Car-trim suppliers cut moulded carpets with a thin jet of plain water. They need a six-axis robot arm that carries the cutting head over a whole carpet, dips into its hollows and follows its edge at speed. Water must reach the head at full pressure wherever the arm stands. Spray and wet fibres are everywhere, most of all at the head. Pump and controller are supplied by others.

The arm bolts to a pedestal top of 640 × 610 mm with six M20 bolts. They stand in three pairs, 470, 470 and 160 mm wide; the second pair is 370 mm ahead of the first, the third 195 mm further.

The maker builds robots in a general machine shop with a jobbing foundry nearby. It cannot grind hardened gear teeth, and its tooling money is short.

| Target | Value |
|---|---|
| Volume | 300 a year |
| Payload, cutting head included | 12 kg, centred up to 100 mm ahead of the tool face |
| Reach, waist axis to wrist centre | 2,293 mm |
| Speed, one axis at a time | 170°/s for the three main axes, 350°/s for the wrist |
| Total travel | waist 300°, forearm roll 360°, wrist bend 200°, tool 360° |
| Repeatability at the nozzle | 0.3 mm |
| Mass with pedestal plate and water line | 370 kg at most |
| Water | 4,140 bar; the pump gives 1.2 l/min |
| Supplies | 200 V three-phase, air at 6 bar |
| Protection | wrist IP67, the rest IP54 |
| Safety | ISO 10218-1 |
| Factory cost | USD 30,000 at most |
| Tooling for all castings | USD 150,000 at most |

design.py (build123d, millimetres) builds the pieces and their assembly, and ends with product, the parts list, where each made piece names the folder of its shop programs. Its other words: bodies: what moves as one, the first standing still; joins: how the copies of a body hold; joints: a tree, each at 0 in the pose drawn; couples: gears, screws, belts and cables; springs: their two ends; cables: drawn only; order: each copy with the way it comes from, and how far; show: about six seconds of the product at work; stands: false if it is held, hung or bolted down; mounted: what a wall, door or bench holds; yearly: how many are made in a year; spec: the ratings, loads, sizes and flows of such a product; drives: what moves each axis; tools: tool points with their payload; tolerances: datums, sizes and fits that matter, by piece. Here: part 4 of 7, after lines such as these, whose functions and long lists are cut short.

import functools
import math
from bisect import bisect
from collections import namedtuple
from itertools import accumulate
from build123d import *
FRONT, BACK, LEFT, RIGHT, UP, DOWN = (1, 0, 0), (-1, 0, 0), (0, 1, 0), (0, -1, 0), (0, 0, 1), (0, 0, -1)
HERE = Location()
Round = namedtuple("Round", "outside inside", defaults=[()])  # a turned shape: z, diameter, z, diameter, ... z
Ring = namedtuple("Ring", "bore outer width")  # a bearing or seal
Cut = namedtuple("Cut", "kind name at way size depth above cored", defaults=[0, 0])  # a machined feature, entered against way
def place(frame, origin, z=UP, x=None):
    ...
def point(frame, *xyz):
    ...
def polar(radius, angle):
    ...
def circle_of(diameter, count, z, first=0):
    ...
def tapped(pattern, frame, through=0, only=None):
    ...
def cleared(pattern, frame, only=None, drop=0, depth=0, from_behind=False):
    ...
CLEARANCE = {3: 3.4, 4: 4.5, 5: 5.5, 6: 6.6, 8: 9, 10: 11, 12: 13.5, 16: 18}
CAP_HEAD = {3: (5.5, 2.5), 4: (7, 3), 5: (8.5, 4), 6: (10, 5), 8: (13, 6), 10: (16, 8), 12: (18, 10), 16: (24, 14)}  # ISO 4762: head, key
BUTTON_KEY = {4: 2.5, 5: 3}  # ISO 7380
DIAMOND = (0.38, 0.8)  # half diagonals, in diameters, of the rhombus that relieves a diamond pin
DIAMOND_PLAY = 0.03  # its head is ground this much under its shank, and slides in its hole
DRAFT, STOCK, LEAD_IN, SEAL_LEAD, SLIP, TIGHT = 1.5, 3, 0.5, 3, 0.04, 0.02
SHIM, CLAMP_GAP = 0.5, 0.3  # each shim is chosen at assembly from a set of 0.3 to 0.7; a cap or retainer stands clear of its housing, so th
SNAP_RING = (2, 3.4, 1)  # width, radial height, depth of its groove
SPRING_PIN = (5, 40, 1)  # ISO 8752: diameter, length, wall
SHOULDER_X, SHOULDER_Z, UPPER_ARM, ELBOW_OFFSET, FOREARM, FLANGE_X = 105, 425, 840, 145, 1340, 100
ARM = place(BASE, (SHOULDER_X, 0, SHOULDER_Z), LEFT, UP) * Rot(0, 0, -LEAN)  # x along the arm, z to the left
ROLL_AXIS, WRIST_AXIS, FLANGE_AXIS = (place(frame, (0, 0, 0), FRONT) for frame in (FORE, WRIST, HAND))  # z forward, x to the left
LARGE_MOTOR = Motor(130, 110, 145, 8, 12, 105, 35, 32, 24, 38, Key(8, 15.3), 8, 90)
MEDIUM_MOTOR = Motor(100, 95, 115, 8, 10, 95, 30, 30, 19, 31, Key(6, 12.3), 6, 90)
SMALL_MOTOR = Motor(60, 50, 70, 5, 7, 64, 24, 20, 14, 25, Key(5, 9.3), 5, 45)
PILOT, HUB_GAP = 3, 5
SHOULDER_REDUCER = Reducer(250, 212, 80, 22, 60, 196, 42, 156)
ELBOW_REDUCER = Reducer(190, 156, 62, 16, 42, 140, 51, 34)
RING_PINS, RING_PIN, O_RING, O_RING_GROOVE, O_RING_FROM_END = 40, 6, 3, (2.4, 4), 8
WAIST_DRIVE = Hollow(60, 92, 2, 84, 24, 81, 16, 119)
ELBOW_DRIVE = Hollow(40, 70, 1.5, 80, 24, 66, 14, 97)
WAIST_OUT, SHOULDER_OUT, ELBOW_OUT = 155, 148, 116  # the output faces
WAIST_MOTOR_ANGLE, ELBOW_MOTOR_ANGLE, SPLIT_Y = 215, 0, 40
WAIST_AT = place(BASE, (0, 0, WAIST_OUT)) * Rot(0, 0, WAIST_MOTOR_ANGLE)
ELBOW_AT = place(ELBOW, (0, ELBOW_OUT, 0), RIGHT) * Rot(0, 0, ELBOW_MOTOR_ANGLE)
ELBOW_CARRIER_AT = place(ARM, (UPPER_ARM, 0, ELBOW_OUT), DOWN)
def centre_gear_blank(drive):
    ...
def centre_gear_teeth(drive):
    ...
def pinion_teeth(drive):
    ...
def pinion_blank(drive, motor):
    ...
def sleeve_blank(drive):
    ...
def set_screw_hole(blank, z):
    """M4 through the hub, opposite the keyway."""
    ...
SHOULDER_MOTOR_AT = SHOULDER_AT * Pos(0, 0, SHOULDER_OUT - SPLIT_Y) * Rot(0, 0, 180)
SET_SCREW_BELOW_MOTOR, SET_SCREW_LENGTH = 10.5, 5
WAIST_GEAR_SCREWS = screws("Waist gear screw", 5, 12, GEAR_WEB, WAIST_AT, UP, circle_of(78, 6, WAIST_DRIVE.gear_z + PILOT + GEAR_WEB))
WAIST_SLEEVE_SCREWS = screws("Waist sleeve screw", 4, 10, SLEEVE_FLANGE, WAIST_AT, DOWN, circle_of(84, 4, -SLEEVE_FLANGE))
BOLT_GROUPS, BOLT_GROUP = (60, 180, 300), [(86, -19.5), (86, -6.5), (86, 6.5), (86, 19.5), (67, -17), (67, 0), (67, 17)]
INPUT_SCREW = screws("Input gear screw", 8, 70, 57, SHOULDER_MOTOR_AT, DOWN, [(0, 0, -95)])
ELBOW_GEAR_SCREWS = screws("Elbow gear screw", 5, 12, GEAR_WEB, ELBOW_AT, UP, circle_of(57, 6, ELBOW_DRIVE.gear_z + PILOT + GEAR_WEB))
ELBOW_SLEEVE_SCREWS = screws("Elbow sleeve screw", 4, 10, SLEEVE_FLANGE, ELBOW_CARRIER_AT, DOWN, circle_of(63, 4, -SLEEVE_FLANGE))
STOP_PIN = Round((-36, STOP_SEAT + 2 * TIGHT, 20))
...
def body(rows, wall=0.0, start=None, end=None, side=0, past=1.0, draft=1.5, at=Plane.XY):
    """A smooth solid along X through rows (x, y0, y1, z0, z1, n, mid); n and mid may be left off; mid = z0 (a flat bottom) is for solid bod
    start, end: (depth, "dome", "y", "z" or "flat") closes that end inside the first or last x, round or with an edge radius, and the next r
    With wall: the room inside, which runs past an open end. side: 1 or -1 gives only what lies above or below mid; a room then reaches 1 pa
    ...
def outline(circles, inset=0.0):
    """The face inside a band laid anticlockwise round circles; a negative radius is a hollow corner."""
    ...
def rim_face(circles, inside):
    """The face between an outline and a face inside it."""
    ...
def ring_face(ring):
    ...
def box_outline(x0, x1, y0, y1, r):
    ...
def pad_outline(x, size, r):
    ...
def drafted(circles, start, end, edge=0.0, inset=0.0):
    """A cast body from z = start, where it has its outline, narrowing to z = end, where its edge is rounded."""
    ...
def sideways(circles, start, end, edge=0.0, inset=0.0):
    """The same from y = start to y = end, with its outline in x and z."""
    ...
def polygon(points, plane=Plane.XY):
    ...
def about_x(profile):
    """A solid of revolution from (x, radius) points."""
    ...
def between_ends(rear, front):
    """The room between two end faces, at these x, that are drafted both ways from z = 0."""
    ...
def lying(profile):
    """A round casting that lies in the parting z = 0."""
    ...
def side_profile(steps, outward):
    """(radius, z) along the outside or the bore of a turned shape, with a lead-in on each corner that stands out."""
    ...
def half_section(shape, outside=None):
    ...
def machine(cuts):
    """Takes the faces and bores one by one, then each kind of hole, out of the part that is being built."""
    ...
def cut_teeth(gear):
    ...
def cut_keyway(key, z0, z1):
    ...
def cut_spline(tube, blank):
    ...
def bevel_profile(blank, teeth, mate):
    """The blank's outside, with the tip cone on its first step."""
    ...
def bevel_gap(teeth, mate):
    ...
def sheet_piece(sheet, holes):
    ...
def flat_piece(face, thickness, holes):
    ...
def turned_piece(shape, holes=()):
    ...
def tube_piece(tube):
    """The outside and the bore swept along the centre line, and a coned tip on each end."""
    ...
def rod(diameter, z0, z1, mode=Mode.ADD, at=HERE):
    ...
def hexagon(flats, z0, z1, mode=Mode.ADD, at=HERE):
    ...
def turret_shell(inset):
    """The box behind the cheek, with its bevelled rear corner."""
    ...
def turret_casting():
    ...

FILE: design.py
@functools.cache
def turret_core():
    """The centre gear's room and a groove that lightens the skirt."""
    inner, outer = SKIRT_GROOVE
    with BuildPart() as core:
        for start, span in ((140, 60), (230, 32), (278, 57)):  # solid round the pinion and the grease way
            revolve(Rot(0, 0, start) * polygon([(inner, SKIRT_Z - 15), (outer - 3, SKIRT_Z - 15), (outer + 6, CHAMBER_Z - 10), (inner + 2, CHAMBER_Z - 10)], Plane.XZ), Axis.Z, span)
        revolve(Rot(0, 0, -45) * (Plane.XZ.location * outline(box_outline(60, *GREASE_ROOM, CHAMBER_Z, 5))), Axis.Z, 145)
        add(drafted([(0, 0, CHAMBER / 2 + 2)], SKIRT_Z - 15, CHAMBER_Z, 3))
    return core.part


def cable_core():
    """The room in the shell, and the harness's way from there down and out to the duct."""
    x, z, _ = DUCT_OUTLINE[0]
    with BuildPart() as core:
        add(turret_shell(TURRET_WALL))
        add(sideways(box_outline(-250, 0, SILL[1] + 2, 600, 5), SPLIT_Y - STOCK, 200), mode=Mode.INTERSECT)
        add(sideways(CABLE_POCKET, SPLIT_Y - STOCK, CHEEK_Y - TURRET_WALL, 5))
        add(sideways(box_outline(*CHEEK_POCKET), SPLIT_Y - STOCK, SPLIT_Y + 16, 5))
        rod(DUCT_HOLE, CABLE_RAMP[1][0] + 4, DUCT_Y + 60, at=place(HERE, (x, 0, z), LEFT))
        extrude(polygon(CABLE_RAMP, Plane.YZ.offset(x)), amount=DUCT_HOLE / 2 - 2, both=True)
    return core.part


def make_turret():
    with BuildPart() as turret:
        add(turret_casting())
        add(turret_core(), mode=Mode.SUBTRACT)
        add(cable_core(), mode=Mode.SUBTRACT)
        machine(TURRET_CUTS)
    return turret.part


def hood_casting(circles, face_y, roof_y):
    with BuildPart() as casting:
        add(sideways(circles, face_y + STOCK, face_y - HOOD_FLANGE))
        add(sideways(circles, face_y + STOCK, roof_y, 14, HOOD_INSET))
    return casting.part


def hood_core(circles, face_y, roof_y):
    return sideways(circles, face_y + STOCK, roof_y + HOOD_ROOF, 9, HOOD_INSET + HOOD_WALL)


def hood_notch():
    """The turret's hood is open below, round the waist motor and over the sill."""
    with BuildPart() as notch:
        extrude(polygon(HOOD_NOTCH), amount=SILL[1] + 8, dir=UP)
        add(sideways(box_outline(-250, 250, 200, SILL[1] + 3, 5), SPLIT_Y + STOCK + 1, SILL[0] - 3))
    return notch.part


def make_turret_hood():
    with BuildPart() as hood:
        add(hood_casting(*TURRET_HOOD))
        add(hood_core(*TURRET_HOOD), mode=Mode.SUBTRACT)
        add(hood_notch(), mode=Mode.SUBTRACT)
        machine(TURRET_HOOD_CUTS)
    return hood.part


@functools.cache
def duct_casting():
    return sideways(DUCT_OUTLINE, DUCT_Y + DUCT_DEPTH + STOCK, DUCT_Y - STOCK, 6)


def duct_core():
    return sideways(DUCT_OUTLINE, DUCT_Y + DUCT_DEPTH + STOCK, DUCT_Y + DUCT_FLOOR, 3, DUCT_WALL)


def make_cable_duct():
    with BuildPart() as duct:
        add(duct_casting())
        add(duct_core(), mode=Mode.SUBTRACT)
        machine(DUCT_CUTS)
    return duct.part


def arm_rows(rows):
    return [(x, -half, half, inner, outer, ARM_FULLNESS, ARM_PARTING) for x, half, inner, outer in rows]


@functools.cache
def arm_casting():
    radius, width, span = BOLT_POCKET
    cover_x, _, cover_z = (ARM.inverse() * ARM_GASKET_AT).position
    with BuildPart() as pocket:
        with BuildSketch(Plane((0, 0, cover_z), z_dir=DOWN, x_dir=FRONT)):
            SlotArc(Edge.make_three_point_arc(polar(radius, -span), (radius, 0), polar(radius, span)), width + 3)
        extrude(amount=cover_z - POCKET_FLOOR, taper=DRAFT)
    with BuildPart() as casting:
        add(body(arm_rows(ARM_ROWS), start=(HUB_RADIUS, "z"), end=(HEAD_RADIUS, "z")))
        add(drafted([(0, 0, HUB_BOSS[0])], ARM_PARTING + 15, HUB_BOSS[1], 2))
        add([Rot(0, 0, a) * pocket.part for a in BOLT_GROUPS], mode=Mode.SUBTRACT)
        add([drafted([(0, 0, SHOULDER_REDUCER.carrier / 2 + 7)], POCKET_FLOOR - 4, SHOULDER_OUT - PILOT - STOCK),
             drafted([(UPPER_ARM, 0, ELBOW_REDUCER.carrier / 2 + 8)], HEAD_FLOOR + 6, ELBOW_OUT - PILOT - STOCK),
             drafted(pad_outline(UPPER_ARM / 2, ARM_PAD, 8), ARM_PAD_Z + 20, ARM_PAD_Z - STOCK),
             *[drafted(box_outline(*land), ARM_LAND_Z + 15, ARM_LAND_Z, 1.5) for land in ARM_LANDS], drafted(ARM_LUG, ARM_PARTING, ARM_LUG_Z, 3),
             drafted(HEAD_OUTLINE, ARM_PARTING + 2, HEAD_Z + STOCK, inset=-1),
             drafted([(0, 0, SPINE[0]), (cover_x, 0, SPINE[0])], ARM_PARTING + 15, SPINE[1], 3)])
        add(drafted([(0, 0, SEAL_BOSS[0])], ARM_PARTING + 15, SEAL_BOSS[1], 2))
        add(drafted(pad_outline(cover_x, ARM_COVER, 8), ARM_PARTING + 10, cover_z + STOCK, inset=-1.5))
        add(drafted([(0, 0, HUB_RELIEF / 2)], SHOULDER_OUT - 10, SHOULDER_OUT + 6, 4), mode=Mode.SUBTRACT)
    return casting.part


def arm_prints():
    """The four openings through which the core is held."""
    half, floor, roof = CHANNEL
    cover_x, _, cover_z = (ARM.inverse() * ARM_GASKET_AT).position
    return [drafted([(UPPER_ARM, 0, HEAD_OPENING + 1)], ARM_PARTING, HEAD_Z + 30), drafted([(UPPER_ARM, 0, HEAD_HOLE / 2)], HEAD_FLOOR + 5, ELBOW_OUT - 35),
            drafted([(0, 0, half + 4)], floor + 3, SPINE[1] + 30), drafted(pad_outline(cover_x, ARM_WINDOW, 12), roof - 15, cover_z + 30)]


@functools.cache
def arm_core():
    """The harness runs from the hub's centre along a channel into the hollow beam."""
    half, floor, roof = CHANNEL
    with BuildPart() as core:
        add(body(arm_rows([ARM_ROOM_START, *ARM_ROWS[3:]]), ARM_WALL, start=(14, "flat"), end=(HEAD_RADIUS, "z")))
        add(drafted([(UPPER_ARM, 0, HEAD_RADIUS + 4)], 100, HEAD_FLOOR), mode=Mode.SUBTRACT)
        add(drafted([(0, 0, half), (HUB_RADIUS + 9, 0, half)], floor, roof - 4, 4))
        add(arm_prints())
    return core.part


def make_upper_arm():
    with BuildPart() as arm:
        add(arm_casting())
        add(arm_core(), mode=Mode.SUBTRACT)
        machine(ARM_CUTS + ARM_PASSAGES + tapped(SHOULDER_PLUGS, ARM))
    return arm.part


def barrel_section(radius, parting):
    """Round toward the arm, and drafted out to the parting on the motors' side."""
    wide = radius - parting * math.tan(math.radians(DRAFT))
    with BuildSketch(Plane.YZ) as sketch:
        add(outline([(0, ELBOW_OFFSET, radius), (parting, ELBOW_OFFSET, wide)]))
        with Locations((parting, ELBOW_OFFSET)):
            Rectangle(400, 400, align=(Align.MAX, Align.CENTER), mode=Mode.SUBTRACT)
    return sketch.sketch


@functools.cache
def elbow_casting():
    parting = WING_Y - STOCK
    with BuildPart() as casting:
        extrude(barrel_section(BARREL_RADIUS, parting), amount=150, both=True)
        add(sideways(box_outline(BARREL_REAR - 8, BARREL_FRONT + 8, 0, 400, 8), parting, 100), mode=Mode.INTERSECT)
        add(sideways(WING_OUTLINE, parting, WING_Y + WING))
        add(sideways(NECK_OUTLINE, parting, ELBOW_FACE_Y + STOCK, 3))
        add(sideways(box_outline(BARREL_REAR + 2, 84, 50, 122, 8), parting, ELBOW_FACE_Y - 1, 3))
        add(sideways(STOP_LUG, parting, 110 + STOCK))
        add(sideways(box_outline(-4, 24, ELBOW_OFFSET + 70, TOP_PAD_Z + 5, 4), parting, -6))
        add(sideways(box_outline(*BARREL_BOSS), 40, BARREL_BOSS_Y, 5))
        # Rooms for the elbow's gears
        add(sideways([(0, 0, ELBOW_CHAMBER / 2 + 1)], ELBOW_FACE_Y + STOCK, ELBOW_CHAMBER_Y, 2), mode=Mode.SUBTRACT)
        add(sideways([(0, 0, ELBOW_REDUCER.body / 2 - STOCK)], ELBOW_FACE_Y + STOCK, ELBOW_OUT - ELBOW_REDUCER.length + 2, 3), mode=Mode.SUBTRACT)
    return casting.part


def elbow_core():
    r, print_length = BARREL_BORE / 2, 40
    rear, front = BARREL_REAR - print_length, BARREL_FRONT + print_length
    return Pos(0, 0, ELBOW_OFFSET) * about_x([(rear, 0), (rear, r - STOCK), (BARREL_REAR + 4, r - STOCK), (BARREL_REAR + 9, r + 1), (front - 50, r + 1), (front - 45, r - STOCK), (front, r - STOCK), (front, 0)])


def motor_core():
    return sideways(MOTOR_POCKET, WING_Y - STOCK, ELBOW_SEAT_Y - STOCK, 4)


def make_elbow_housing():
    with BuildPart() as housing:
        add(elbow_casting())
        add(elbow_core(), mode=Mode.SUBTRACT)
        add(motor_core(), mode=Mode.SUBTRACT)
        machine(ELBOW_CUTS)
    return housing.part

def make_elbow_hood():
    with BuildPart() as hood:
        add(hood_casting(*ELBOW_HOOD))
        add(hood_core(*ELBOW_HOOD), mode=Mode.SUBTRACT)
        machine(ELBOW_HOOD_CUTS)
    return hood.part


@functools.cache
def forearm_casting():
    root, tip, rear, front = ROLL_SPINDLE.outside[-2] / 2, NECK_FLANGE / 2, ROOT_X - 2 * STOCK, NECK_X + 2 * STOCK
    with BuildPart() as casting:
        with BuildSketch() as half:
            add(polygon([(rear, 0), (rear, root), (FOREARM_PROFILE[0][0], root), *FOREARM_PROFILE, (FOREARM_PROFILE[-1][0], tip), (front, tip), (front, 0)]))
            fillet(half.vertices().filter_by_position(Axis.X, FOREARM_PROFILE[1][0], FOREARM_PROFILE[-2][0]), 120)
        revolve(axis=Axis.X)
        add(between_ends(ROOT_X - STOCK, NECK_X + STOCK), mode=Mode.INTERSECT)
        add([drafted(pad_outline(x, (26, 38), 6), 30, PAD_Z + STOCK) for x in LINE_POSTS[:2]])
        add(drafted(box_outline(*TOP_LAND), 30, TOP_LAND_Z, 1))
        limit = lying([(ROOT_X, ROOT_BOSS_RADIUS), (NECK_X, ROOT_BOSS_RADIUS)])
        add([(drafted([(x, side * (reach - length / 2), length / 2) for side in (1, -1)], 0, z, edge) & limit).solid() for x, length, reach in ROOT_BOSSES for z, edge in zip(ROOT_BOSS_Z, (10, 4))])
        start, end, reach, rib = FOREARM_PROFILE[-3][0] - 10, FOREARM_PROFILE[-1][0] + 4, FOREARM_PROFILE[-3][1] - 1.5, FOREARM_RIB / 2
        for way in (1, -1):
            add([drafted(box_outline(start, end, -rib, rib, 2), 0, way * reach, 1), drafted(box_outline(start, end, -reach, reach, 2), 0, way * rib, 1)])
    return casting.part


def forearm_core():
    return lying([(ROOT_X - 60, FOREARM_ROOM[0][1]), *FOREARM_ROOM, (NECK_X + 60, FOREARM_BORE / 2)])


def make_forearm():
    with BuildPart() as forearm:
        add(forearm_casting())
        add(forearm_core(), mode=Mode.SUBTRACT)
        split(bisect_by=Plane.YZ.offset(ROOT_X), keep=Keep.TOP)
        split(bisect_by=Plane.YZ.offset(NECK_X), keep=Keep.BOTTOM)
        machine(FOREARM_PADS + FOREARM_HOLES)
    return forearm.part


def gear_box_block(rear, front):
    """The flange that neck and fork meet in, drafted both ways from z = 0."""
    width, height, radius = GEAR_BOX
    with BuildPart() as block:
        extrude(Plane.YZ.location * outline(box_outline(-width / 2 + 1, width / 2 - 1, -height / 2, height / 2, radius)[:2] + [(width / 2 - radius, 0, radius)]
                                            + box_outline(-width / 2 + 1, width / 2 - 1, -height / 2, height / 2, radius)[2:] + [(radius - width / 2, 0, radius)]), amount=300, both=True)
        add(between_ends(rear, front), mode=Mode.INTERSECT)
    return block.part


def flare(wall):
    return body([(x, wall - w, w - wall, wall - h, h - wall, n, 0) for x, w, h, n in FLARE_ROWS])


@functools.cache
def neck_casting():
    rear, r, flange = NECK_X - FOREARM - STOCK, NECK / 2, NECK_FLANGE / 2
    back = rear + STOCK + FLANGE_THICKNESS
    with BuildPart() as casting:
        add(lying([(rear, flange), (back, flange), (back + 0.5, r), (FLARE_ROWS[2][0], r)]))
        add(flare(0))
        add(gear_box_block(GEAR_BOX_X - 1, FORK_X + STOCK + 1))
    return casting.part


@functools.cache
def neck_core():
    rear, front, r = NECK_X - FOREARM - 45, FORK_X + 45, FOREARM_BORE / 2
    with BuildPart() as core:
        add(flare(7))
        split(bisect_by=Plane.YZ.offset(NECK_BEARING_X - 7), keep=Keep.BOTTOM)
        add(lying([(rear, r), (front, r)]))
    return core.part


def make_wrist_neck():
    with BuildPart() as neck:
        add(neck_casting())
        add(neck_core(), mode=Mode.SUBTRACT)
        machine(NECK_CUTS + NECK_SPOTS)
    return neck.part


def fork_gap(stock):
    return box_outline(FORK_THROAT + stock, 100, stock - FORK_GAP, FORK_GAP - stock, 12)


@functools.cache
def fork_casting():
    side, lean = FORK_SIDE + STOCK + 1, 2 * FORK_RADIUS * math.tan(math.radians(DRAFT))
    with BuildPart() as casting:
        with BuildSketch(Plane.XZ):
            Circle(FORK_RADIUS)
            Rectangle(-FORK_X - 2, 2 * FORK_RADIUS, align=(Align.MAX, Align.CENTER))
        extrude(amount=side + 1, both=True)
        fillet(casting.edges().filter_by(lambda e: abs(e.center().Y) > side and e.center().X > FORK_X + 3), 9)
        extrude(polygon([(side, 0), (side - lean, 2 * FORK_RADIUS), (lean - side, 2 * FORK_RADIUS), (-side, 0), (lean - side, -2 * FORK_RADIUS), (side - lean, -2 * FORK_RADIUS)], Plane.YZ), amount=200, both=True, mode=Mode.INTERSECT)
        add(gear_box_block(FORK_X - STOCK - 1, FORK_X + FORK_FLANGE + 2))
        add([drafted(fork_gap(STOCK - 1), way * (FORK_RADIUS + 2), 0) for way in (1, -1)], mode=Mode.SUBTRACT)
    return casting.part


def fork_core():
    return lying([(FORK_X - 45, FORK_CORE / 2), (PIPE_END_X + 4, FORK_CORE / 2), (FORK_THROAT - 10, 32), (FORK_THROAT + 40, 32)])


def make_wrist_fork():
    with BuildPart() as fork:
        add(fork_casting())
        add(fork_core(), mode=Mode.SUBTRACT)
        extrude(outline(fork_gap(0)), amount=FORK_RADIUS + 5, both=True, mode=Mode.SUBTRACT)
        machine(FORK_CUTS)
    return fork.part


@functools.cache
def tilting_casting():
    r, rear, front, side, boss = HOUSING_RADIUS - 0.2, HOUSING_REAR - STOCK, HOUSING_FRONT + STOCK, PIVOT_BOSS + STOCK, HOUSING_BOSS / 2
    with BuildPart() as casting:
        add(Rot(90, 0, 0) * about_x([(rear - 1, 0), (rear - 1, r - 7), (rear + 6, r), (front + 1, r), (front + 1, 0)]))
        add(between_ends(rear, front), mode=Mode.INTERSECT)
        add(Rot(0, 0, 90) * lying([(-side, boss), (side, boss)]))
        add(drafted(pad_outline(HAND_PAD[0], (38, 30), 4), 38, HAND_PAD[2] + STOCK))
    return casting.part


def tilting_core():
    rear, front, r = HOUSING_REAR - 35, HOUSING_FRONT + 35, HOUSING_CORE / 2
    return lying([(rear, r), (18, r), (25, r + 6), (front, r + 6)])


def make_tilting_housing():
    with BuildPart() as housing:
        add(tilting_casting())
        add(tilting_core(), mode=Mode.SUBTRACT)
        machine(HOUSING_CUTS)
    return housing.part


# ---------------------------------------------------------------- Gears, shafts and caps


def centre_gear(drive, holes):
    with BuildPart() as gear:
        revolve(half_section(centre_gear_blank(drive)), Axis.Z)
        machine(holes)
        cut_teeth(centre_gear_teeth(drive))
    return gear.part


def keyed_gear(blank, teeth, key, set_z):
    with BuildPart() as gear:
        revolve(half_section(blank), Axis.Z)
        cut_keyway(key, blank.inside[0], blank.inside[-1])
        machine(set_screw_hole(blank, set_z))
        cut_teeth(teeth)
    return gear.part


def splined(blank, tube, holes=(), teeth=None, outside=None):
    with BuildPart() as hub:
        revolve(half_section(blank, outside), Axis.Z)
        cut_spline(tube, blank)
        machine(holes)
        if teeth:
            cut_teeth(teeth)
    return hub.part


def tube_length(span):
    return span[1] - span[0]


def ground_end(diameter, span):
    """(radius, z) along a drive tube's front journal and its lead-in."""
    r, end = (diameter - GROUND_OFF - SLIP) / 2, tube_length(span) / 2
    return [(r, end - SOCKET - 2), (r, end - TUBE_LEAD_IN[1]), (r - TUBE_LEAD_IN[0], end)]


def drive_tube(diameter, span):
    """A long shaft, ground and slotted at both ends for the sockets of its hub and its gear."""
    journal, end = ground_end(diameter, span), tube_length(span) / 2
    half = [(diameter / 2, journal[0][1]), *journal, (diameter / 2 - DRIVE_WALL, end)]
    with BuildPart() as tube:
        revolve(polygon(half + [(r, -z) for r, z in half[::-1]], Plane.XZ), Axis.Z)
        with Locations((0, 0, end), (0, 0, -end)):
            Box(2 * diameter, SPLINE, 2 * SPLINE_LENGTH, mode=Mode.SUBTRACT)
    return tube.part


def bevel_gear(blank, teeth, mate, holes=()):
    with BuildPart() as gear:
        revolve(half_section(blank, bevel_profile(blank, teeth, mate)), Axis.Z)
        machine(holes)
        with PolarLocations(0, teeth):
            add(bevel_gap(teeth, mate).split(Plane.XY.offset(blank.outside[2] + 0.1), Keep.BOTTOM), mode=Mode.SUBTRACT)
    return gear.part


def make_waist_gear():
    return centre_gear(WAIST_DRIVE, cleared(WAIST_GEAR_SCREWS, WAIST_AT))


def make_elbow_gear():
    return centre_gear(ELBOW_DRIVE, cleared(ELBOW_GEAR_SCREWS, ELBOW_AT))


def make_waist_pinion():
    return keyed_gear(pinion_blank(WAIST_DRIVE, LARGE_MOTOR), pinion_teeth(WAIST_DRIVE), LARGE_MOTOR.key, WAIST_DRIVE.motor_z - SET_SCREW_BELOW_MOTOR)


def make_elbow_pinion():
    return keyed_gear(pinion_blank(ELBOW_DRIVE, MEDIUM_MOTOR), pinion_teeth(ELBOW_DRIVE), MEDIUM_MOTOR.key, ELBOW_DRIVE.motor_z - SET_SCREW_BELOW_MOTOR)


def make_waist_sleeve():
    return turned_piece(sleeve_blank(WAIST_DRIVE), cleared(WAIST_SLEEVE_SCREWS, WAIST_AT))


def make_elbow_sleeve():
    return turned_piece(sleeve_blank(ELBOW_DRIVE), cleared(ELBOW_SLEEVE_SCREWS, ELBOW_CARRIER_AT))


def make_roll_spindle():
    return turned_piece(ROLL_SPINDLE, [SPINDLE_GROOVE, *SPINDLE_HOLES])


def make_roll_cap():
    return turned_piece(ROLL_CAP, cleared(ROLL_CAP_SCREWS, ROLL_AXIS))


def make_rear_cap():
    return turned_piece(REAR_CAP, [REAR_CAP_GROOVE, *REAR_CAP_HOLES])


def make_bend_hub():
    return splined(BEND_HUB, OUTER_TUBE, BEND_HUB_HOLES, outside=nosed_profile(BEND_HUB, -1))


def make_hub_nut():
    return turned_piece(HUB_NUT, HUB_NUT_HOLES)


def make_flange_hub():
    with BuildPart() as hub:
        add(splined(FLANGE_HUB, INNER_TUBE, FLANGE_HUB_HOLES))
        extrude(Pos(0, 0, HUB_CIRCLIP_Z) * ring_face(HUB_CIRCLIP), amount=HUB_CIRCLIP_GROOVE, dir=UP, mode=Mode.SUBTRACT)
    return hub.part


def make_outer_drive_tube():
    return drive_tube(OUTER_TUBE, OUTER_SPAN)


def make_inner_drive_tube():
    return drive_tube(INNER_TUBE, INNER_SPAN)


def make_guide_pipe():
    with BuildPart() as pipe:
        with BuildSketch():
            Circle(PIPE / 2)
            Circle(PIPE_BORE / 2, mode=Mode.SUBTRACT)
        extrude(amount=PIPE_LENGTH)
    return pipe.part


def make_outer_tube_gear():
    return splined(BEND_GEAR, OUTER_TUBE, teeth=BEND_GEAR_TEETH)


def make_inner_tube_gear():
    return splined(FLANGE_GEAR, INNER_TUBE, teeth=FLANGE_GEAR_TEETH, outside=nosed_profile(FLANGE_GEAR))


def make_spur_gear():
    return keyed_gear(SPUR_GEAR, SPUR_GEAR_TEETH, PINION_KEY, SPUR_SET_Z)


def make_pinion_holder():
    return turned_piece(PINION_HOLDER, TOMMY_HOLES)


def make_pinion_cartridge():
    with BuildPart() as cartridge:
        revolve(half_section(PINION_CARTRIDGE), Axis.Z)
        Box(SMALL_MOTOR.frame, SMALL_MOTOR.frame, -3 * PINION_CARTRIDGE.outside[0], mode=Mode.INTERSECT)
        machine(CARTRIDGE_HOLES)
    return cartridge.part


def make_trunnion():
    return turned_piece(TRUNNION, TRUNNION_HOLES)


def make_waist_stop_pin():
    return turned_piece(STOP_PIN)


def make_deck_collar():
    return turned_piece(DECK_COLLAR)


def make_shoulder_sleeve():
    return turned_piece(SHOULDER_SLEEVE)


def make_shoulder_bush():
    return turned_piece(SHOULDER_BUSH)


def make_harness_trough():
    with BuildPart() as trough:
        with BuildSketch(Plane.YZ.offset(TROUGH_X[0])):
            with Locations((0, TROUGH_HEIGHT)):
                RectangleRounded(TROUGH_WIDTH, 2 * TROUGH_HEIGHT, 3 * TROUGH_WALL)
                RectangleRounded(TROUGH_WIDTH - 2 * TROUGH_WALL, 2 * (TROUGH_HEIGHT - TROUGH_WALL), 2 * TROUGH_WALL, mode=Mode.SUBTRACT)
                Rectangle(TROUGH_WIDTH, TROUGH_HEIGHT, align=(Align.CENTER, Align.MIN), mode=Mode.SUBTRACT)
        extrude(amount=TROUGH_X[1] - TROUGH_X[0])
        fillet(trough.faces().filter_by(Axis.X).edges(), 0.4 * TROUGH_WALL)
    return trough.part


def make_pipe_bush():
    return turned_piece(PIPE_BUSH)


def nosed_profile(blank, way=1):
    """The outside with a 15 degree lead-in for a seal's lip, at its start (1) or its end (-1)."""
    z, d = blank.outside[::way][:2]
    return [(d / 2 - SEAL_LEAD * math.tan(math.radians(15)), z), (d / 2, z + way * SEAL_LEAD), *side_profile(blank.outside, 1)[::way][2:]][::way]


def make_pipe_end():
    with BuildPart() as end:
        revolve(half_section(PIPE_END, nosed_profile(PIPE_END)), Axis.Z)
    return end.part


def make_bevel_pinion():
    return bevel_gear(BEVEL_PINION, BEVEL_PINION_TEETH, BEVEL_RING_TEETH, BEVEL_PINION_HOLES)


def make_bevel_ring():
    return bevel_gear(BEVEL_RING, BEVEL_RING_TEETH, BEVEL_PINION_TEETH, RING_PIN_HOLES)


def make_tool_flange():
    return turned_piece(TOOL_FLANGE, TOOL_HOLES)


def make_nose_cap():
    return turned_piece(NOSE_CAP, cleared(NOSE_SCREWS, FLANGE_AXIS))


def make_stop_dog():
    return sheet_piece(STOP_DOG, STOP_DOG_HOLES)


# ---------------------------------------------------------------- Plates and covers


def make_mounting_plate():
    return sheet_piece(MOUNTING_PLATE, PLATE_HOLES + PLATE_BOLTS)


def make_connector_panel():
    return sheet_piece(CONNECTOR_PANEL, PANEL_HOLES)


def make_harness_junction():
    return sheet_piece(JUNCTION_PLATE, JUNCTION_HOLES)


def make_panel_gasket():
    return sheet_piece(PANEL_GASKET, GASKET_HOLES)


def make_backup_board():
    with BuildPart() as board:
        with BuildSketch():
            Rectangle(*BOARD[:2])
            with Locations(*BOARD_HOLES):
                Circle(1.6, mode=Mode.SUBTRACT)
        extrude(amount=BOARD[2])
    return board.part


def make_side_cover():
    return sheet_piece(SIDE_COVER_SHEET, cleared(SIDE_COVER_SCREWS, SIDE_COVER_AT))


def make_duct_cover():
    return flat_piece(outline(DUCT_OUTLINE), COVER, cleared(DUCT_COVER_SCREWS, DUCT_COVER_AT))


def make_arm_cover():
    return sheet_piece(ARM_COVER_SHEET, cleared(ARM_COVER_SCREWS, ARM_COVER_AT))

def make_elbow_cover():
    return flat_piece(outline(HEAD_OUTLINE), COVER, ELBOW_COVER_HOLES)


def make_side_gasket():
    return sheet_piece(SIDE_GASKET, SIDE_GASKET_HOLES)


def make_arm_gasket():
    return sheet_piece(ARM_GASKET, ARM_GASKET_HOLES)


def duct_gasket_flat():
    return rim_face(DUCT_OUTLINE, outline(DUCT_OUTLINE, DUCT_WALL)), GASKET, cleared(DUCT_COVER_SCREWS, DUCT_GASKET_AT)


def make_duct_gasket():
    return flat_piece(*duct_gasket_flat())


def elbow_gasket_flat():
    return rim_face(HEAD_OUTLINE, outline([(UPPER_ARM, 0, HEAD_OPENING + 1)])), GASKET, cleared(ELBOW_COVER_SCREWS, ELBOW_GASKET_AT)


def make_elbow_gasket():
    return flat_piece(*elbow_gasket_flat())


def hood_gasket_flat():
    return rim_face(WING_OUTLINE, outline(WING_OUTLINE, HOOD_INSET + HOOD_WALL)), GASKET, cleared(ELBOW_HOOD_SCREWS, HOOD_GASKET_AT)


def make_hood_gasket():
    return flat_piece(*hood_gasket_flat())


def make_small_shim():
    return flat_piece(ring_face(SMALL_SHIM), SHIM, SMALL_SHIM_HOLES)


def make_large_shim():
    return flat_piece(ring_face(LARGE_SHIM), SHIM, LARGE_SHIM_HOLES)


def make_preload_shim():
    return flat_piece(ring_face(PRELOAD_SHIM), SHIM, [])


def thrust_washer_face():
    """A ring outside the tube seal, with lugs that centre it on the inner tube gear's hub."""
    with BuildSketch() as flat:
        add(ring_face(THRUST_WASHER))
        with PolarLocations(THRUST_WASHER.bore / 2 + 1, WASHER_LUGS):
            Rectangle(THRUST_WASHER.bore - WASHER_BORE, WASHER_LUG_WIDTH, align=(Align.MAX, Align.CENTER))
        Circle(WASHER_BORE / 2, mode=Mode.SUBTRACT)
        fillet(flat.face().inner_wires()[0].vertices(), 1)
    return flat.sketch.face()


def make_thrust_washer():
    return flat_piece(thrust_washer_face(), THRUST_WASHER.width, [])


def retainer_face():
    """A ring, notched for the pinion's teeth."""
    with BuildSketch() as flat:
        add(ring_face(RETAINER))
        with Locations((FORK_X + PINION_TIP + 1, PINION_OFFSET)):
            RectangleRounded(RETAINER.outer, PINION_OVER_TEETH + 2, 1, align=(Align.MAX, Align.CENTER), mode=Mode.SUBTRACT)
    return flat.sketch.face()


def make_bearing_retainer():
    return flat_piece(retainer_face(), RETAINER.width, RETAINER_HOLES)


def make_wrist_gasket():
    return flat_piece(outline(WRIST_COVER_OUTLINE), GASKET, WRIST_GASKET_HOLES)


def make_wrist_cover():
    return flat_piece(outline(WRIST_COVER_OUTLINE), COVER, WRIST_COVER_HOLES)


# ---------------------------------------------------------------- Water kit


def make_coil_post():
    return sheet_piece(COIL_POST, POST_HOLES)


def make_coil_guide():
    return sheet_piece(COIL_GUIDE, GUIDE_HOLES)


def make_splice_bracket():
    return sheet_piece(SPLICE_BRACKET, SPLICE_BRACKET_HOLES)


def make_shoulder_bracket():
    return sheet_piece(SHOULDER_BRACKET, SHOULDER_BRACKET_HOLES)


def make_elbow_bracket():
    return sheet_piece(ELBOW_BRACKET, ELBOW_BRACKET_HOLES)


def make_wrist_guard():
    return sheet_piece(WRIST_GUARD, GUARD_HOLES)


def make_coil_hub():
    return turned_piece(COIL_HUB, cleared(SHOULDER_RING_SCREWS, COIL_HUBS_AT[0], drop=COVER, depth=HUB_LENGTH))


def make_guard_ring():
    with BuildPart() as ring:
        with BuildSketch():
            Circle(COIL_RING.outer / 2)
            Circle(COIL_RING.bore / 2, mode=Mode.SUBTRACT)
        extrude(amount=COIL_RING.width)
        machine(cleared(SHOULDER_RING_SCREWS, COIL_HUBS_AT[0] * Pos(0, 0, HUB_LENGTH)))
    return ring.part


def band_section():
    with BuildSketch() as section:
        Circle(NECK / 2 + BAND_WALL)
        Rectangle(2 * BAND_EAR[0], 2 * BAND_EAR[1])
        Rectangle(LINE_POST[1], 2 * PAD_Z)
        Circle(NECK / 2, mode=Mode.SUBTRACT)
        with Locations((0, BAND_GAP)):
            Rectangle(200, 200, align=(Align.CENTER, Align.MAX), mode=Mode.SUBTRACT)
    return section.sketch


def make_band_clamp():
    with BuildPart() as band:
        extrude(band_section(), amount=BAND / 2, both=True)
        machine(BAND_HOLES)
    return band.part


def make_line_post():
    with BuildPart() as post:
        Box(*LINE_POST, align=(Align.CENTER, Align.CENTER, Align.MIN))
        machine(LINE_POST_HOLES)
    return post.part


def make_post_shoe():
    return turned_piece(POST_SHOE, cleared(SHOE_SCREWS, POST_SHOE_AT))


def make_arm_post():
    with BuildPart() as post:
        rod(ARM_POST[0], 0, ARM_POST[1])
        machine(ARM_POST_HOLES)
    return post.part


def make_head_adapter():
    return turned_piece(HEAD_ADAPTER, ADAPTER_HOLES)


def make_head_stem():
    with BuildPart() as stem:
        with BuildSketch(Plane.YZ.offset(ADAPTER_X)):
            Rectangle(*STEM)
        extrude(amount=STEM_END - ADAPTER_X)
        machine(STEM_HOLES)
    return stem.part


def make_nozzle_tube():
    r, tip, bore = NOZZLE_THREAD / 2, NOZZLE_CONE_TIP / 2, NOZZLE_BORE / 2
    with BuildPart() as tube:
        revolve(polygon([(bore, NOZZLE_START), (tip, NOZZLE_START), (r, NOZZLE_START + NOZZLE_CONE), (r, NOZZLE_END - NOZZLE_CONE), (tip, NOZZLE_END), (bore, NOZZLE_END)], Plane.XZ), Axis.Z)
    return tube.part


def make_nozzle_nut():
    with BuildPart() as nut:
        revolve(half_section(Round(NOZZLE_NUT.outside, (NOZZLE_NUT.inside[0], *NOZZLE_NUT.inside[3:]))), Axis.Z)
        rod(NOZZLE_NUT.inside[1], NOZZLE_NUT.inside[0], NOZZLE_NUT.inside[2], Mode.SUBTRACT)
        rod(NOZZLE_THREAD, NUT_MOUTH, NUT_FLOOR - 2 * NOZZLE_PITCH, Mode.SUBTRACT)
        with Locations((0, 0, NOZZLE_TIP)):
            with PolarLocations(NUT_FLATS / 2 + 2, 2):
                Box(4, 20, NUT_FLATS, mode=Mode.SUBTRACT)  # spanner flats
        machine([NUT_WEEP])
    return nut.part


def make_feed_coil():
    return tube_piece(FEED_COIL)


def make_waist_coil():
    return tube_piece(WAIST_COIL)


def make_turret_line():
    return tube_piece(TURRET_LINE)


def make_shoulder_coil():
    return tube_piece(SHOULDER_COIL)


def make_elbow_coil():
    return tube_piece(ELBOW_COIL)


def make_roll_coil():
    return tube_piece(ROLL_COIL)


def make_rear_line():
    return tube_piece(REAR_LINE)


def make_front_line():
    return tube_piece(FRONT_LINE)


def make_bend_coil():
    return tube_piece(BEND_COIL)


def make_flange_coil():
    return tube_piece(FLANGE_COIL)


# ---------------------------------------------------------------- Bought parts


@functools.cache
def make_screw(kind, size, length):
    r, tip = size / 2, min(0.12 * size, 0.6)
    shank = [(0, -length), (r - tip, -length), (r, tip - length), (r, 0)]
    if kind == "ISO4762":
        (head, key), top = CAP_HEAD[size], size
        crown = [(head / 2, 0), (head / 2, 0.9 * top), (head / 2 - 0.085 * size, top)]
    elif kind == "ISO7380":
        key, top = BUTTON_KEY[size], 0.55 * size
        crown = [(0.95 * size, 0), (0.95 * size, 0.15 * top), (0.86 * size, 0.4 * top), (0.39 * size, top)]
    elif kind == "plug":
        key, top = r, r
        crown = [(0.75 * size, 0), (0.75 * size, top)]
    else:
        key, top, crown = r, 0, []
    with BuildPart() as screw:
        revolve(polygon([*shank, *crown, (0, top)], Plane.XZ), Axis.Z)
        hexagon(key, 0.45 * top if top else -r, top, Mode.SUBTRACT)
    return screw.part


def make_pin(diameter, length):
    return turned_piece(Round((0, diameter, length)))


def make_hole_plug():
    with BuildPart() as plug:
        for z0, diameter, z1 in zip(HOLE_PLUG.outside[::2], HOLE_PLUG.outside[1::2], HOLE_PLUG.outside[2::2]):
            rod(diameter, z0, z1)
    return plug.part


def make_diamond_pin(diameter, length):
    x, y = (share * diameter for share in DIAMOND)
    with BuildPart() as pin:  # relieved towards its round partner, so that the distance of the two holes may scatter
        rod(diameter, 0, length / 2)
        with BuildSketch(Plane.XY.offset(length / 2)):
            Circle((diameter - DIAMOND_PLAY) / 2)
            Polygon((x, 0), (0, y), (-x, 0), (0, -y), align=None, mode=Mode.INTERSECT)
        extrude(amount=length / 2)
    return pin.part


def make_nut(size, flats, height):
    with BuildPart() as nut:
        hexagon(flats, 0, height)
        rod(size, 0, height, Mode.SUBTRACT)
    return nut.part


def make_ring_terminal():
    end, _, height = TERMINAL_MOUTH
    with BuildPart() as terminal:
        with BuildSketch():
            Circle(TERMINAL.outer / 2)
            Rectangle(end - 4, 4, align=(Align.MIN, Align.CENTER))
            Circle(TERMINAL.bore / 2, mode=Mode.SUBTRACT)
        extrude(amount=TERMINAL.width)
        rod(5, end - 8, end, at=place(HERE, (0, 0, height), FRONT))
    return terminal.part


def make_harness_bush(diameter, lines):
    """Squeezed into its bore, it grips each line that has a hole of its own size; its slits are left out."""
    with BuildPart() as bush:
        rod(diameter, 0, BUSH_LENGTH)
        for d, x, y in lines:
            rod(d, 0, BUSH_LENGTH, Mode.SUBTRACT, Pos(x, y))
    return bush.part


def make_sleeve_liner():
    (start, barrel, neck, flange, end), bore = SLEEVE_LINER.outside, SLEEVE_LINER.inside[1]
    with BuildPart() as liner:
        rod(barrel, start, neck)
        rod(flange, neck, end)
        rod(bore, start, end, Mode.SUBTRACT)
        fillet(liner.edges().filter_by(GeomType.CIRCLE).group_by(SortBy.RADIUS)[0], 1.2)
    return liner.part


def make_eye_bolt():
    with BuildPart() as bolt:  # DIN 580 M10
        rod(10, -EYE_BOLTS.length, 0)
        Cone(12.5, 9, 8, align=(Align.CENTER, Align.CENTER, Align.MIN))
        with Locations(Pos(0, 0, 23) * Rot(90, 0, 0)):
            Torus(17.5, 5)
    return bolt.part


def shaft_end_hole(motor):
    return [Cut("tap", "DIN 332 centre hole", Vector(0, 0, -motor.shaft_length), Vector(DOWN), motor.end_thread, 2.5 * motor.end_thread)]


def motor_sections(motor):
    """Diameter, start and end of the brake and of the encoder."""
    brake_end = motor.stator + motor.brake
    return (0.85 * motor.frame, motor.stator, brake_end), (0.65 * motor.frame, brake_end, brake_end + motor.encoder)


def socket_at(motor, which):
    """The mouth of the power socket (0) or the encoder's (1), with z pointing out."""
    diameter, z0, z1 = motor_sections(motor)[which]
    return place(Rot(0, 0, motor.socket_angle), (diameter / 2 + 4, 0, (z0 + z1) / 2), FRONT)


@functools.cache
def make_motor_stator(motor):
    with BuildPart() as stator:
        with BuildSketch():
            Rectangle(motor.frame, motor.frame)
            Circle(motor.circle / 2 + motor.screw + 0.5, mode=Mode.INTERSECT)
        extrude(amount=motor.stator)
        rod(motor.pilot - SLIP, -PILOT, 0)
        with BuildSketch(Plane.XY.offset(motor.flange)):
            with PolarLocations(motor.circle / 2 + motor.screw, 4, 45):
                SlotCenterToCenter(2 * motor.screw, 2.2 * motor.screw)
        extrude(amount=motor.stator, mode=Mode.SUBTRACT)
        with PolarLocations(motor.circle / 2, 4, 45):
            Hole(CLEARANCE[motor.screw] / 2)
        rod(motor.shaft + 4.1, -PILOT, motor.stator, Mode.SUBTRACT)
        rod(0.55 * motor.frame + 1, motor.flange, motor.stator - 8, Mode.SUBTRACT)
    return stator.part


@functools.cache
def make_motor_rotor(motor):
    (brake, brake_z, _), (encoder, encoder_z, _) = motor_sections(motor)
    with BuildPart() as rotor:
        rod(motor.shaft, -motor.shaft_length, -HUB_GAP)
        rod(motor.shaft + 4, -HUB_GAP, encoder_z + 6)
        rod(0.55 * motor.frame, motor.flange + 1, motor.stator - 9)  # magnets
        rod(0.75 * brake, brake_z + 2, brake_z + 6)  # brake disc
        rod(0.7 * encoder, encoder_z + 4, encoder_z + 6)  # code disc
        with Locations((motor.key.reach / 2, 0, -(motor.shaft_length + HUB_GAP) / 2)):
            Box(motor.key.reach - 0.6, motor.key.width, motor.shaft_length - HUB_GAP - 4)
        machine(shaft_end_hole(motor))
    return rotor.part


@functools.cache
def make_motor_brake(motor):
    diameter, z0, z1 = motor_sections(motor)[0]
    with BuildPart() as brake:
        revolve(half_section(Round((z0, diameter, z1), (z0, 0.8 * diameter, z0 + 7, motor.shaft + 6, z1))), Axis.Z)
        rod(0.6 * motor.brake, -7, 0, at=socket_at(motor, 0))
    return brake.part


@functools.cache
def make_motor_encoder(motor):
    diameter, z0, z1 = motor_sections(motor)[1]
    with BuildPart() as encoder:
        rod(diameter, z0, z1)
        fillet(encoder.edges().sort_by(Axis.Z)[-1], 4)
        rod(0.5 * motor.encoder, -6, 0, at=socket_at(motor, 1))
        rod(diameter - 6, z0, z1 - 8, Mode.SUBTRACT)
    return encoder.part


def make_reducer_case(reducer, holes):
    """The pin ring, which also holds the outer races of the main bearings."""
    length, (groove_depth, groove_width) = reducer.length, O_RING_GROOVE
    groove = length - O_RING_FROM_END
    with BuildPart() as case:
        revolve(half_section(Round((PILOT + 2, reducer.body, reducer.flange_from, reducer.flange, reducer.flange_to, reducer.body - SLIP, length), (PILOT + 2, reducer.carrier + 0.1, length))), Axis.Z)
        with BuildSketch(Plane.XZ):
            with Locations((reducer.body / 2, groove)):
                Rectangle(2 * groove_depth, groove_width)
        revolve(axis=Axis.Z, mode=Mode.SUBTRACT)
        with BuildSketch(Plane.XY.offset(0.38 * length)):
            with PolarLocations(reducer.carrier / 2 + 1, RING_PINS):
                Circle(RING_PIN / 2)
        extrude(amount=0.32 * length)
        machine(holes)
    return case.part


def make_reducer_carrier(reducer, holes):
    """The output carrier; its two cycloid discs are drawn centred and clear of the pins."""
    length, d = reducer.length, reducer.carrier - SLIP
    with BuildPart() as carrier:
        revolve(half_section(Round((0, d, 0.37 * length, d - 30, 0.71 * length, d, length - 10), (0, reducer.bore, 30 - SLIP, reducer.bore + 6.1, 40 + SLIP, reducer.bore, length - 10))), Axis.Z)
        for z, turn in ((0.39, 0), (0.55, 180)):
            with BuildSketch(Plane.XY.offset(z * length)):
                Circle(reducer.carrier / 2 - 2.5)
                Circle(d / 2 - 20, mode=Mode.SUBTRACT)
                with PolarLocations(reducer.carrier / 2 - 1, RING_PINS - 1, turn):
                    Circle(0.75 * RING_PIN, mode=Mode.SUBTRACT)
            extrude(amount=0.14 * length)
        machine(holes)
    return carrier.part


def make_reducer_input(reducer, drive, holes):
    top = drive.gear_z + PILOT
    return turned_piece(Round((10, reducer.bore - 0.1, 30, reducer.bore + 6, 40, reducer.bore - 0.1, reducer.length - 9, drive.head - SLIP, top), (10, drive.sleeve + 2, top)), holes)


def make_shoulder_input():
    with BuildPart() as shaft:
        revolve(half_section(Round((-95, 24, -45, SHOULDER_REDUCER.bore - 2, -HUB_GAP))), Axis.Z)
        rod(LARGE_MOTOR.shaft, -LARGE_MOTOR.shaft_length - 1, 0, Mode.SUBTRACT)
        cut_keyway(LARGE_MOTOR.key, -LARGE_MOTOR.shaft_length, 0)
        machine(cleared(INPUT_SCREW, SHOULDER_MOTOR_AT))
    return shaft.part


def o_ring_bore(reducer):
    return round(reducer.body - 2 * O_RING_GROOVE[0])


def make_o_ring(reducer):
    with BuildPart() as ring:
        Torus((o_ring_bore(reducer) + O_RING) / 2, O_RING / 2)
    return ring.part


def hypoid_wheel(size, section, face_z, facing, holes):
    """A left-hand wheel whose teeth face up (1) or down (-1); they are curved, and drawn as shallow straight grooves."""
    with BuildPart() as wheel:
        revolve(polygon(section, Plane.XZ), Axis.Z)
        machine(holes)
        with BuildSketch(Plane.XY.offset(face_z)):
            with PolarLocations((size.outer + size.inner) / 4, WHEEL_TEETH):
                Rectangle(0.7 * (size.outer - size.inner), size.outer / 60, rotation=facing * WHEEL_SPIRAL)
        extrude(amount=2, both=True, mode=Mode.SUBTRACT)
    return wheel.part


@functools.cache
def make_large_wheel():
    outer, inner, bore, hub = (d / 2 for d in LARGE_HYPOID[:4])
    return hypoid_wheel(LARGE_HYPOID, [(bore, SHIM), (hub, SHIM), (hub, 1), (outer, 1), (outer, WHEEL_HEIGHT), (inner, WHEEL_HEIGHT), (inner, WHEEL_WEB), (bore, WHEEL_WEB)], WHEEL_HEIGHT, 1, LARGE_SHIM_HOLES)


def make_flange_hypoid_wheel():
    with BuildPart() as wheel:
        add(make_large_wheel())
        mirror(about=Plane.XZ, mode=Mode.REPLACE)
    return wheel.part


@functools.cache
def make_small_wheel():
    (outer, inner, bore, hub), (face, web, back) = (d / 2 for d in SMALL_HYPOID[:4]), SMALL_WHEEL
    return hypoid_wheel(SMALL_HYPOID, [(bore, SHIM), (hub, SHIM), (hub, face + 3), (inner, face + 3), (inner, face), (outer, face), (outer, back), (hub, back), (hub, web), (bore, web)], face, -1, SMALL_WHEEL_HOLES)


@functools.cache
def make_motor_pinion():
    """A hypoid pinion with a socket for a motor's shaft; its head is drawn as a cylinder at its root."""
    with BuildPart() as pinion:
        revolve(half_section(MOTOR_PINION), Axis.Z)
        rod(SMALL_MOTOR.shaft, -SMALL_MOTOR.shaft_length - 1, 0, Mode.SUBTRACT)
        cut_keyway(SMALL_MOTOR.key, -SMALL_MOTOR.shaft_length, 0)
    return pinion.part


def make_pinion_lock_nut():
    bore, outer, width = PINION_LOCK_NUT
    with BuildPart() as nut:
        revolve(half_section(Round((0, outer - 6, 1.5, outer, width), (0, bore, width))), Axis.Z)
        with PolarLocations(outer / 2, 4):
            Box(4, 5, 3 * width, mode=Mode.SUBTRACT)
    return nut.part


def make_snap_ring(bearing):
    width, height, groove = SNAP_RING
    with BuildPart() as ring:
        extrude(ring_face(Ring(bearing.outer + 2 * (groove - height), bearing.outer + 2 * groove, width)), amount=width, dir=UP)
        with Locations((bearing.outer / 2, 0)):
            Box(4 * height, 12, 3 * width, mode=Mode.SUBTRACT)
    return ring.part


def make_hub_circlip():
    with BuildPart() as ring:
        extrude(ring_face(HUB_CIRCLIP), amount=HUB_CIRCLIP.width, dir=UP)
        with Locations((HUB_CIRCLIP.bore / 2, 0)):
            Box(20, 8, 3 * HUB_CIRCLIP.width, mode=Mode.SUBTRACT)
    return ring.part


def make_spring_pin():
    diameter, length, wall = SPRING_PIN
    with BuildPart() as pin:
        rod(diameter, -length, 0)
        chamfer(pin.edges().filter_by(GeomType.CIRCLE), wall / 2)
        Hole(diameter / 2 - wall)
        Box(0.6, diameter, 3 * length, align=(Align.CENTER, Align.MAX, Align.CENTER), mode=Mode.SUBTRACT)
    return pin.part


def make_needle_bearing_cup():
    with BuildPart() as cup:
        Cylinder(NEEDLE_BEARING_OD / 2, NEEDLE_BEARING_L)
        fillet(cup.edges().filter_by(GeomType.CIRCLE), 0.8 * NEEDLE_BEARING_WALL)  # drawn and rolled over
        Cylinder(NEEDLE_BEARING_OD / 2 - NEEDLE_BEARING_WALL, NEEDLE_BEARING_L - 2 * NEEDLE_BEARING_WALL, mode=Mode.SUBTRACT)
        Cylinder(NEEDLE_BEARING_BORE / 2 + 0.2 * NEEDLE_BEARING_NEEDLE, NEEDLE_BEARING_L, mode=Mode.SUBTRACT)  # the lips keep the cage in
    return Pos(0, 0, NEEDLE_BEARING_L / 2) * cup.part


def make_needle_bearing_needles():
    middle, room = (NEEDLE_BEARING_BORE + NEEDLE_BEARING_NEEDLE) / 2, NEEDLE_BEARING_L - 2 * NEEDLE_BEARING_WALL
    with BuildPart() as needles:
        Cylinder(middle + 0.25 * NEEDLE_BEARING_NEEDLE, room - 0.2)  # the cage
        Cylinder(middle - 0.2 * NEEDLE_BEARING_NEEDLE, room, mode=Mode.SUBTRACT)
        with PolarLocations(middle, NEEDLE_BEARING_N):
            Cylinder(NEEDLE_BEARING_NEEDLE / 2 - 0.01, room - 0.4 * NEEDLE_BEARING_NEEDLE - 0.6)
    return Pos(0, 0, NEEDLE_BEARING_L / 2) * needles.part

@functools.cache
def make_wrist_pinion():
    """Its head is drawn as a cylinder of its root diameter."""
    with BuildPart() as pinion:
        revolve(half_section(WRIST_PINION), Axis.Z)
        with Locations((PINION_KEY.reach / 2, 0, -SPUR_LENGTH / 2)):
            Box(PINION_KEY.reach - 0.4, PINION_KEY.width, SPUR_LENGTH - 6)
    return pinion.part


@functools.cache
def make_bearing_ring(size, outer, rollers=False):
    """One ring with its race; the inner one carries the row of balls or crossed rollers."""
    pitch, section = (size.bore + size.outer) / 4, (size.outer - size.bore) / 2
    with BuildPart() as ring:
        with BuildSketch(Plane.XZ):
            with Locations((pitch + (0.34 if outer else -0.34) * section, size.width / 2)):
                Rectangle(0.32 * section, size.width)
            chamfer(vertices(), 0.3)
            with Locations((pitch, size.width / 2)):
                radius, mode = 0.27 * section + 0.03 * outer, Mode.SUBTRACT if outer else Mode.ADD
                if rollers:
                    RegularPolygon(1.3 * radius, 4, mode=mode)
                else:
                    Circle(radius, mode=mode)
        revolve(axis=Axis.Z)
    return ring.part


@functools.cache
def make_seal(size):
    section = [(1, 0), (1, 1), (0.75, 1), (0.75, 0.3), (0.4, 0.3), (0.4, 0.95), (0.2, 0.95), (0, 0.75), (0, 0.65), (0.2, 0.3), (0.2, 0)]
    with BuildPart() as seal:
        revolve(polygon([((size.bore + a * (size.outer - size.bore)) / 2, b * size.width) for a, b in section], Plane.XZ), Axis.Z)
    return seal.part


def unit_flange():
    with BuildSketch() as flange:
        RectangleRounded(UNIT_FLANGE[0], UNIT_FLANGE[0], 4)
        with GridLocations(UNIT_HOLES, UNIT_HOLES, 2, 2):
            Circle(CLEARANCE[3] / 2, mode=Mode.SUBTRACT)
    return flange.sketch


def make_connector():
    with BuildPart() as connector:
        extrude(unit_flange(), amount=UNIT_FLANGE[1])
        rod(UNIT_BARREL, -18, 22)
        rod(UNIT_BARREL - 5, 8, 22, Mode.SUBTRACT)
        with Locations((0, UNIT_BARREL / 2 - 3, 15)):
            Box(3, 3, 14)  # key
    return connector.part


def make_battery_holder():
    with BuildPart() as holder:
        extrude(unit_flange(), amount=UNIT_FLANGE[1])
        rod(UNIT_BARREL, 10 - CELL[1], 12)
        for spot in circle_of(CELL_CIRCLE, 4, 0):
            rod(CELL[0] + 0.5, 12 - CELL[1], 12, Mode.SUBTRACT, Pos(spot))
    return holder.part


def make_battery_cap():
    with BuildPart() as cap:
        rod(UNIT_BARREL + 4, 4, 15)
        rod(UNIT_BARREL, 4, 12, Mode.SUBTRACT)
    return cap.part


def make_cell():
    with BuildPart() as cell:
        rod(CELL[0], 0, CELL[1] - 1)
        rod(5, 0, CELL[1])
    return cell.part


def make_standoff():
    with BuildPart() as standoff:
        hexagon(5.5, -STANDOFF, 0)
        rod(3, -8, 0, Mode.SUBTRACT)
        rod(3, -STANDOFF, 8 - STANDOFF, Mode.SUBTRACT)
    return standoff.part


def make_solenoid_valve():
    supply = place(HERE, (-25, 44, 12), BACK)
    with BuildPart() as valve:
        with Locations((-8, 0, 12)):
            Box(48, 28, 24)
        with Locations((27, 0, 16)):
            Box(22, 24, 32)  # coil
        with Locations((-9, 30, 12)):
            Box(32, 60, 22)  # filter and regulator
        rod(12, 0, 14, at=supply)  # push-in fitting for the cell's air
        rod(6, 2, 14, Mode.SUBTRACT, supply)
        rod(28, -36, 2, at=Pos(-9, 44, 0))
        rod(24, 22, 40, at=Pos(-9, 44, 0))
        machine(cleared(SOLENOID_SCREWS, SOLENOID_AT))
    return valve.part


def make_box_gland():
    """Body, dome nut and sealing insert are one solid."""
    size, length, flats, height = BOX_GLAND
    with BuildPart() as gland:
        rod(size, -length, height)
        fillet(gland.edges().sort_by(Axis.Z)[-1], 2)
        hexagon(flats, 0, 6)
        hexagon(flats, 9, height - 5)
        for d, x in BOX_GLAND_LINES:
            rod(d, -length, height, Mode.SUBTRACT, Pos(x, 0))
    return gland.part


def make_harness_plug():
    """The mate of a flange receptacle, with its coupling ring and its backshell."""
    with BuildPart() as plug:
        rod(UNIT_BARREL + 7, 12, 30)
        rod(UNIT_BARREL, 12, 22, Mode.SUBTRACT)
        rod(UNIT_BARREL - 5.2, 8, PLUG_BACK)
        with Locations((0, UNIT_BARREL / 2 - 3.5, 15)):
            Box(3.2, 2.4, 14, mode=Mode.SUBTRACT)  # keyway
    return plug.part


def make_blank_plug():
    with BuildPart() as plug:
        with BuildSketch():
            RectangleRounded(*BLANK_PLUG, 5.5)
        extrude(amount=-TURRET_WALL)
        with BuildSketch():
            SlotOverall(BLANK_PLUG[0] + 6, BLANK_PLUG[1] + 6)
        extrude(amount=3)
    return plug.part


def cut_port(at, weep):
    """The thread, the cone seat and the passage; a weep hole toward weep shows a leaking seat."""
    slope, passage, face = math.tan(math.radians(SEAT_CONE / 2)), TUBE / 2 - TUBE_WALL, COUPLING[0] / 2
    seat = [(passage, PORT - (CONE_TIP / 2 - passage) / slope), (CONE_TIP / 2 + (PORT_FLOOR - PORT) * slope, PORT_FLOOR)]
    add(at * Solid.revolve(polygon([(0, 0), (passage, 0), *seat, (GLAND_THREAD / 2, PORT_FLOOR), (GLAND_THREAD / 2, face), (0, face)], Plane.XZ), 360, Axis.Z), mode=Mode.SUBTRACT)
    rod(WEEP, 0, face, Mode.SUBTRACT, place(HERE, point(at, 0, 0, PORT_FLOOR + 1), weep))


def make_coupling():
    with BuildPart() as coupling:
        Box(*COUPLING, align=(Align.CENTER, Align.CENTER, Align.MIN))
        with Locations(*COUPLING_SPOTS):
            Hole(CLEARANCE[4] / 2)
        for way in (BACK, FRONT):
            cut_port(place(HERE, (0, 0, COUPLING_AXIS), way), UP)
    return coupling.part


def make_corner_coupling():
    (length, width, height), (x, y, z) = COUPLING, CORNER_PORT
    with BuildPart() as coupling:
        with Locations((length / 2, -width / 2)):
            Box(length / 2 - x + height / 2, width / 2 + y + length / 2, height, align=(Align.MAX, Align.MIN, Align.MIN))
        with Locations(*COUPLING_SPOTS):
            Hole(CLEARANCE[4] / 2)
        for start, way, back in (((0, 0, z), FRONT, -x + WEEP), (CORNER_PORT, LEFT, y + WEEP)):
            cut_port(place(HERE, start, way), UP)
            rod(TUBE - 2 * TUBE_WALL, -back, 0, Mode.SUBTRACT, place(HERE, start, way))
    return coupling.part


def make_gland_collet():
    nose, head, end = GLAND
    with BuildPart() as gland:
        rod(GLAND_THREAD, nose, head)
        hexagon(GLAND_FLATS, head, end)
        rod(TUBE, nose, end, Mode.SUBTRACT)
        rod(COLLAR.outside[1] + 0.2, nose, COLLAR.outside[-1], Mode.SUBTRACT)
    return gland.part


def make_line_bead(size):
    with BuildPart() as bead:
        rod(size.outer, -size.width / 2, size.width / 2)
        fillet(bead.edges().filter_by(GeomType.CIRCLE), 4)
        Hole(size.bore / 2)
    return bead.part
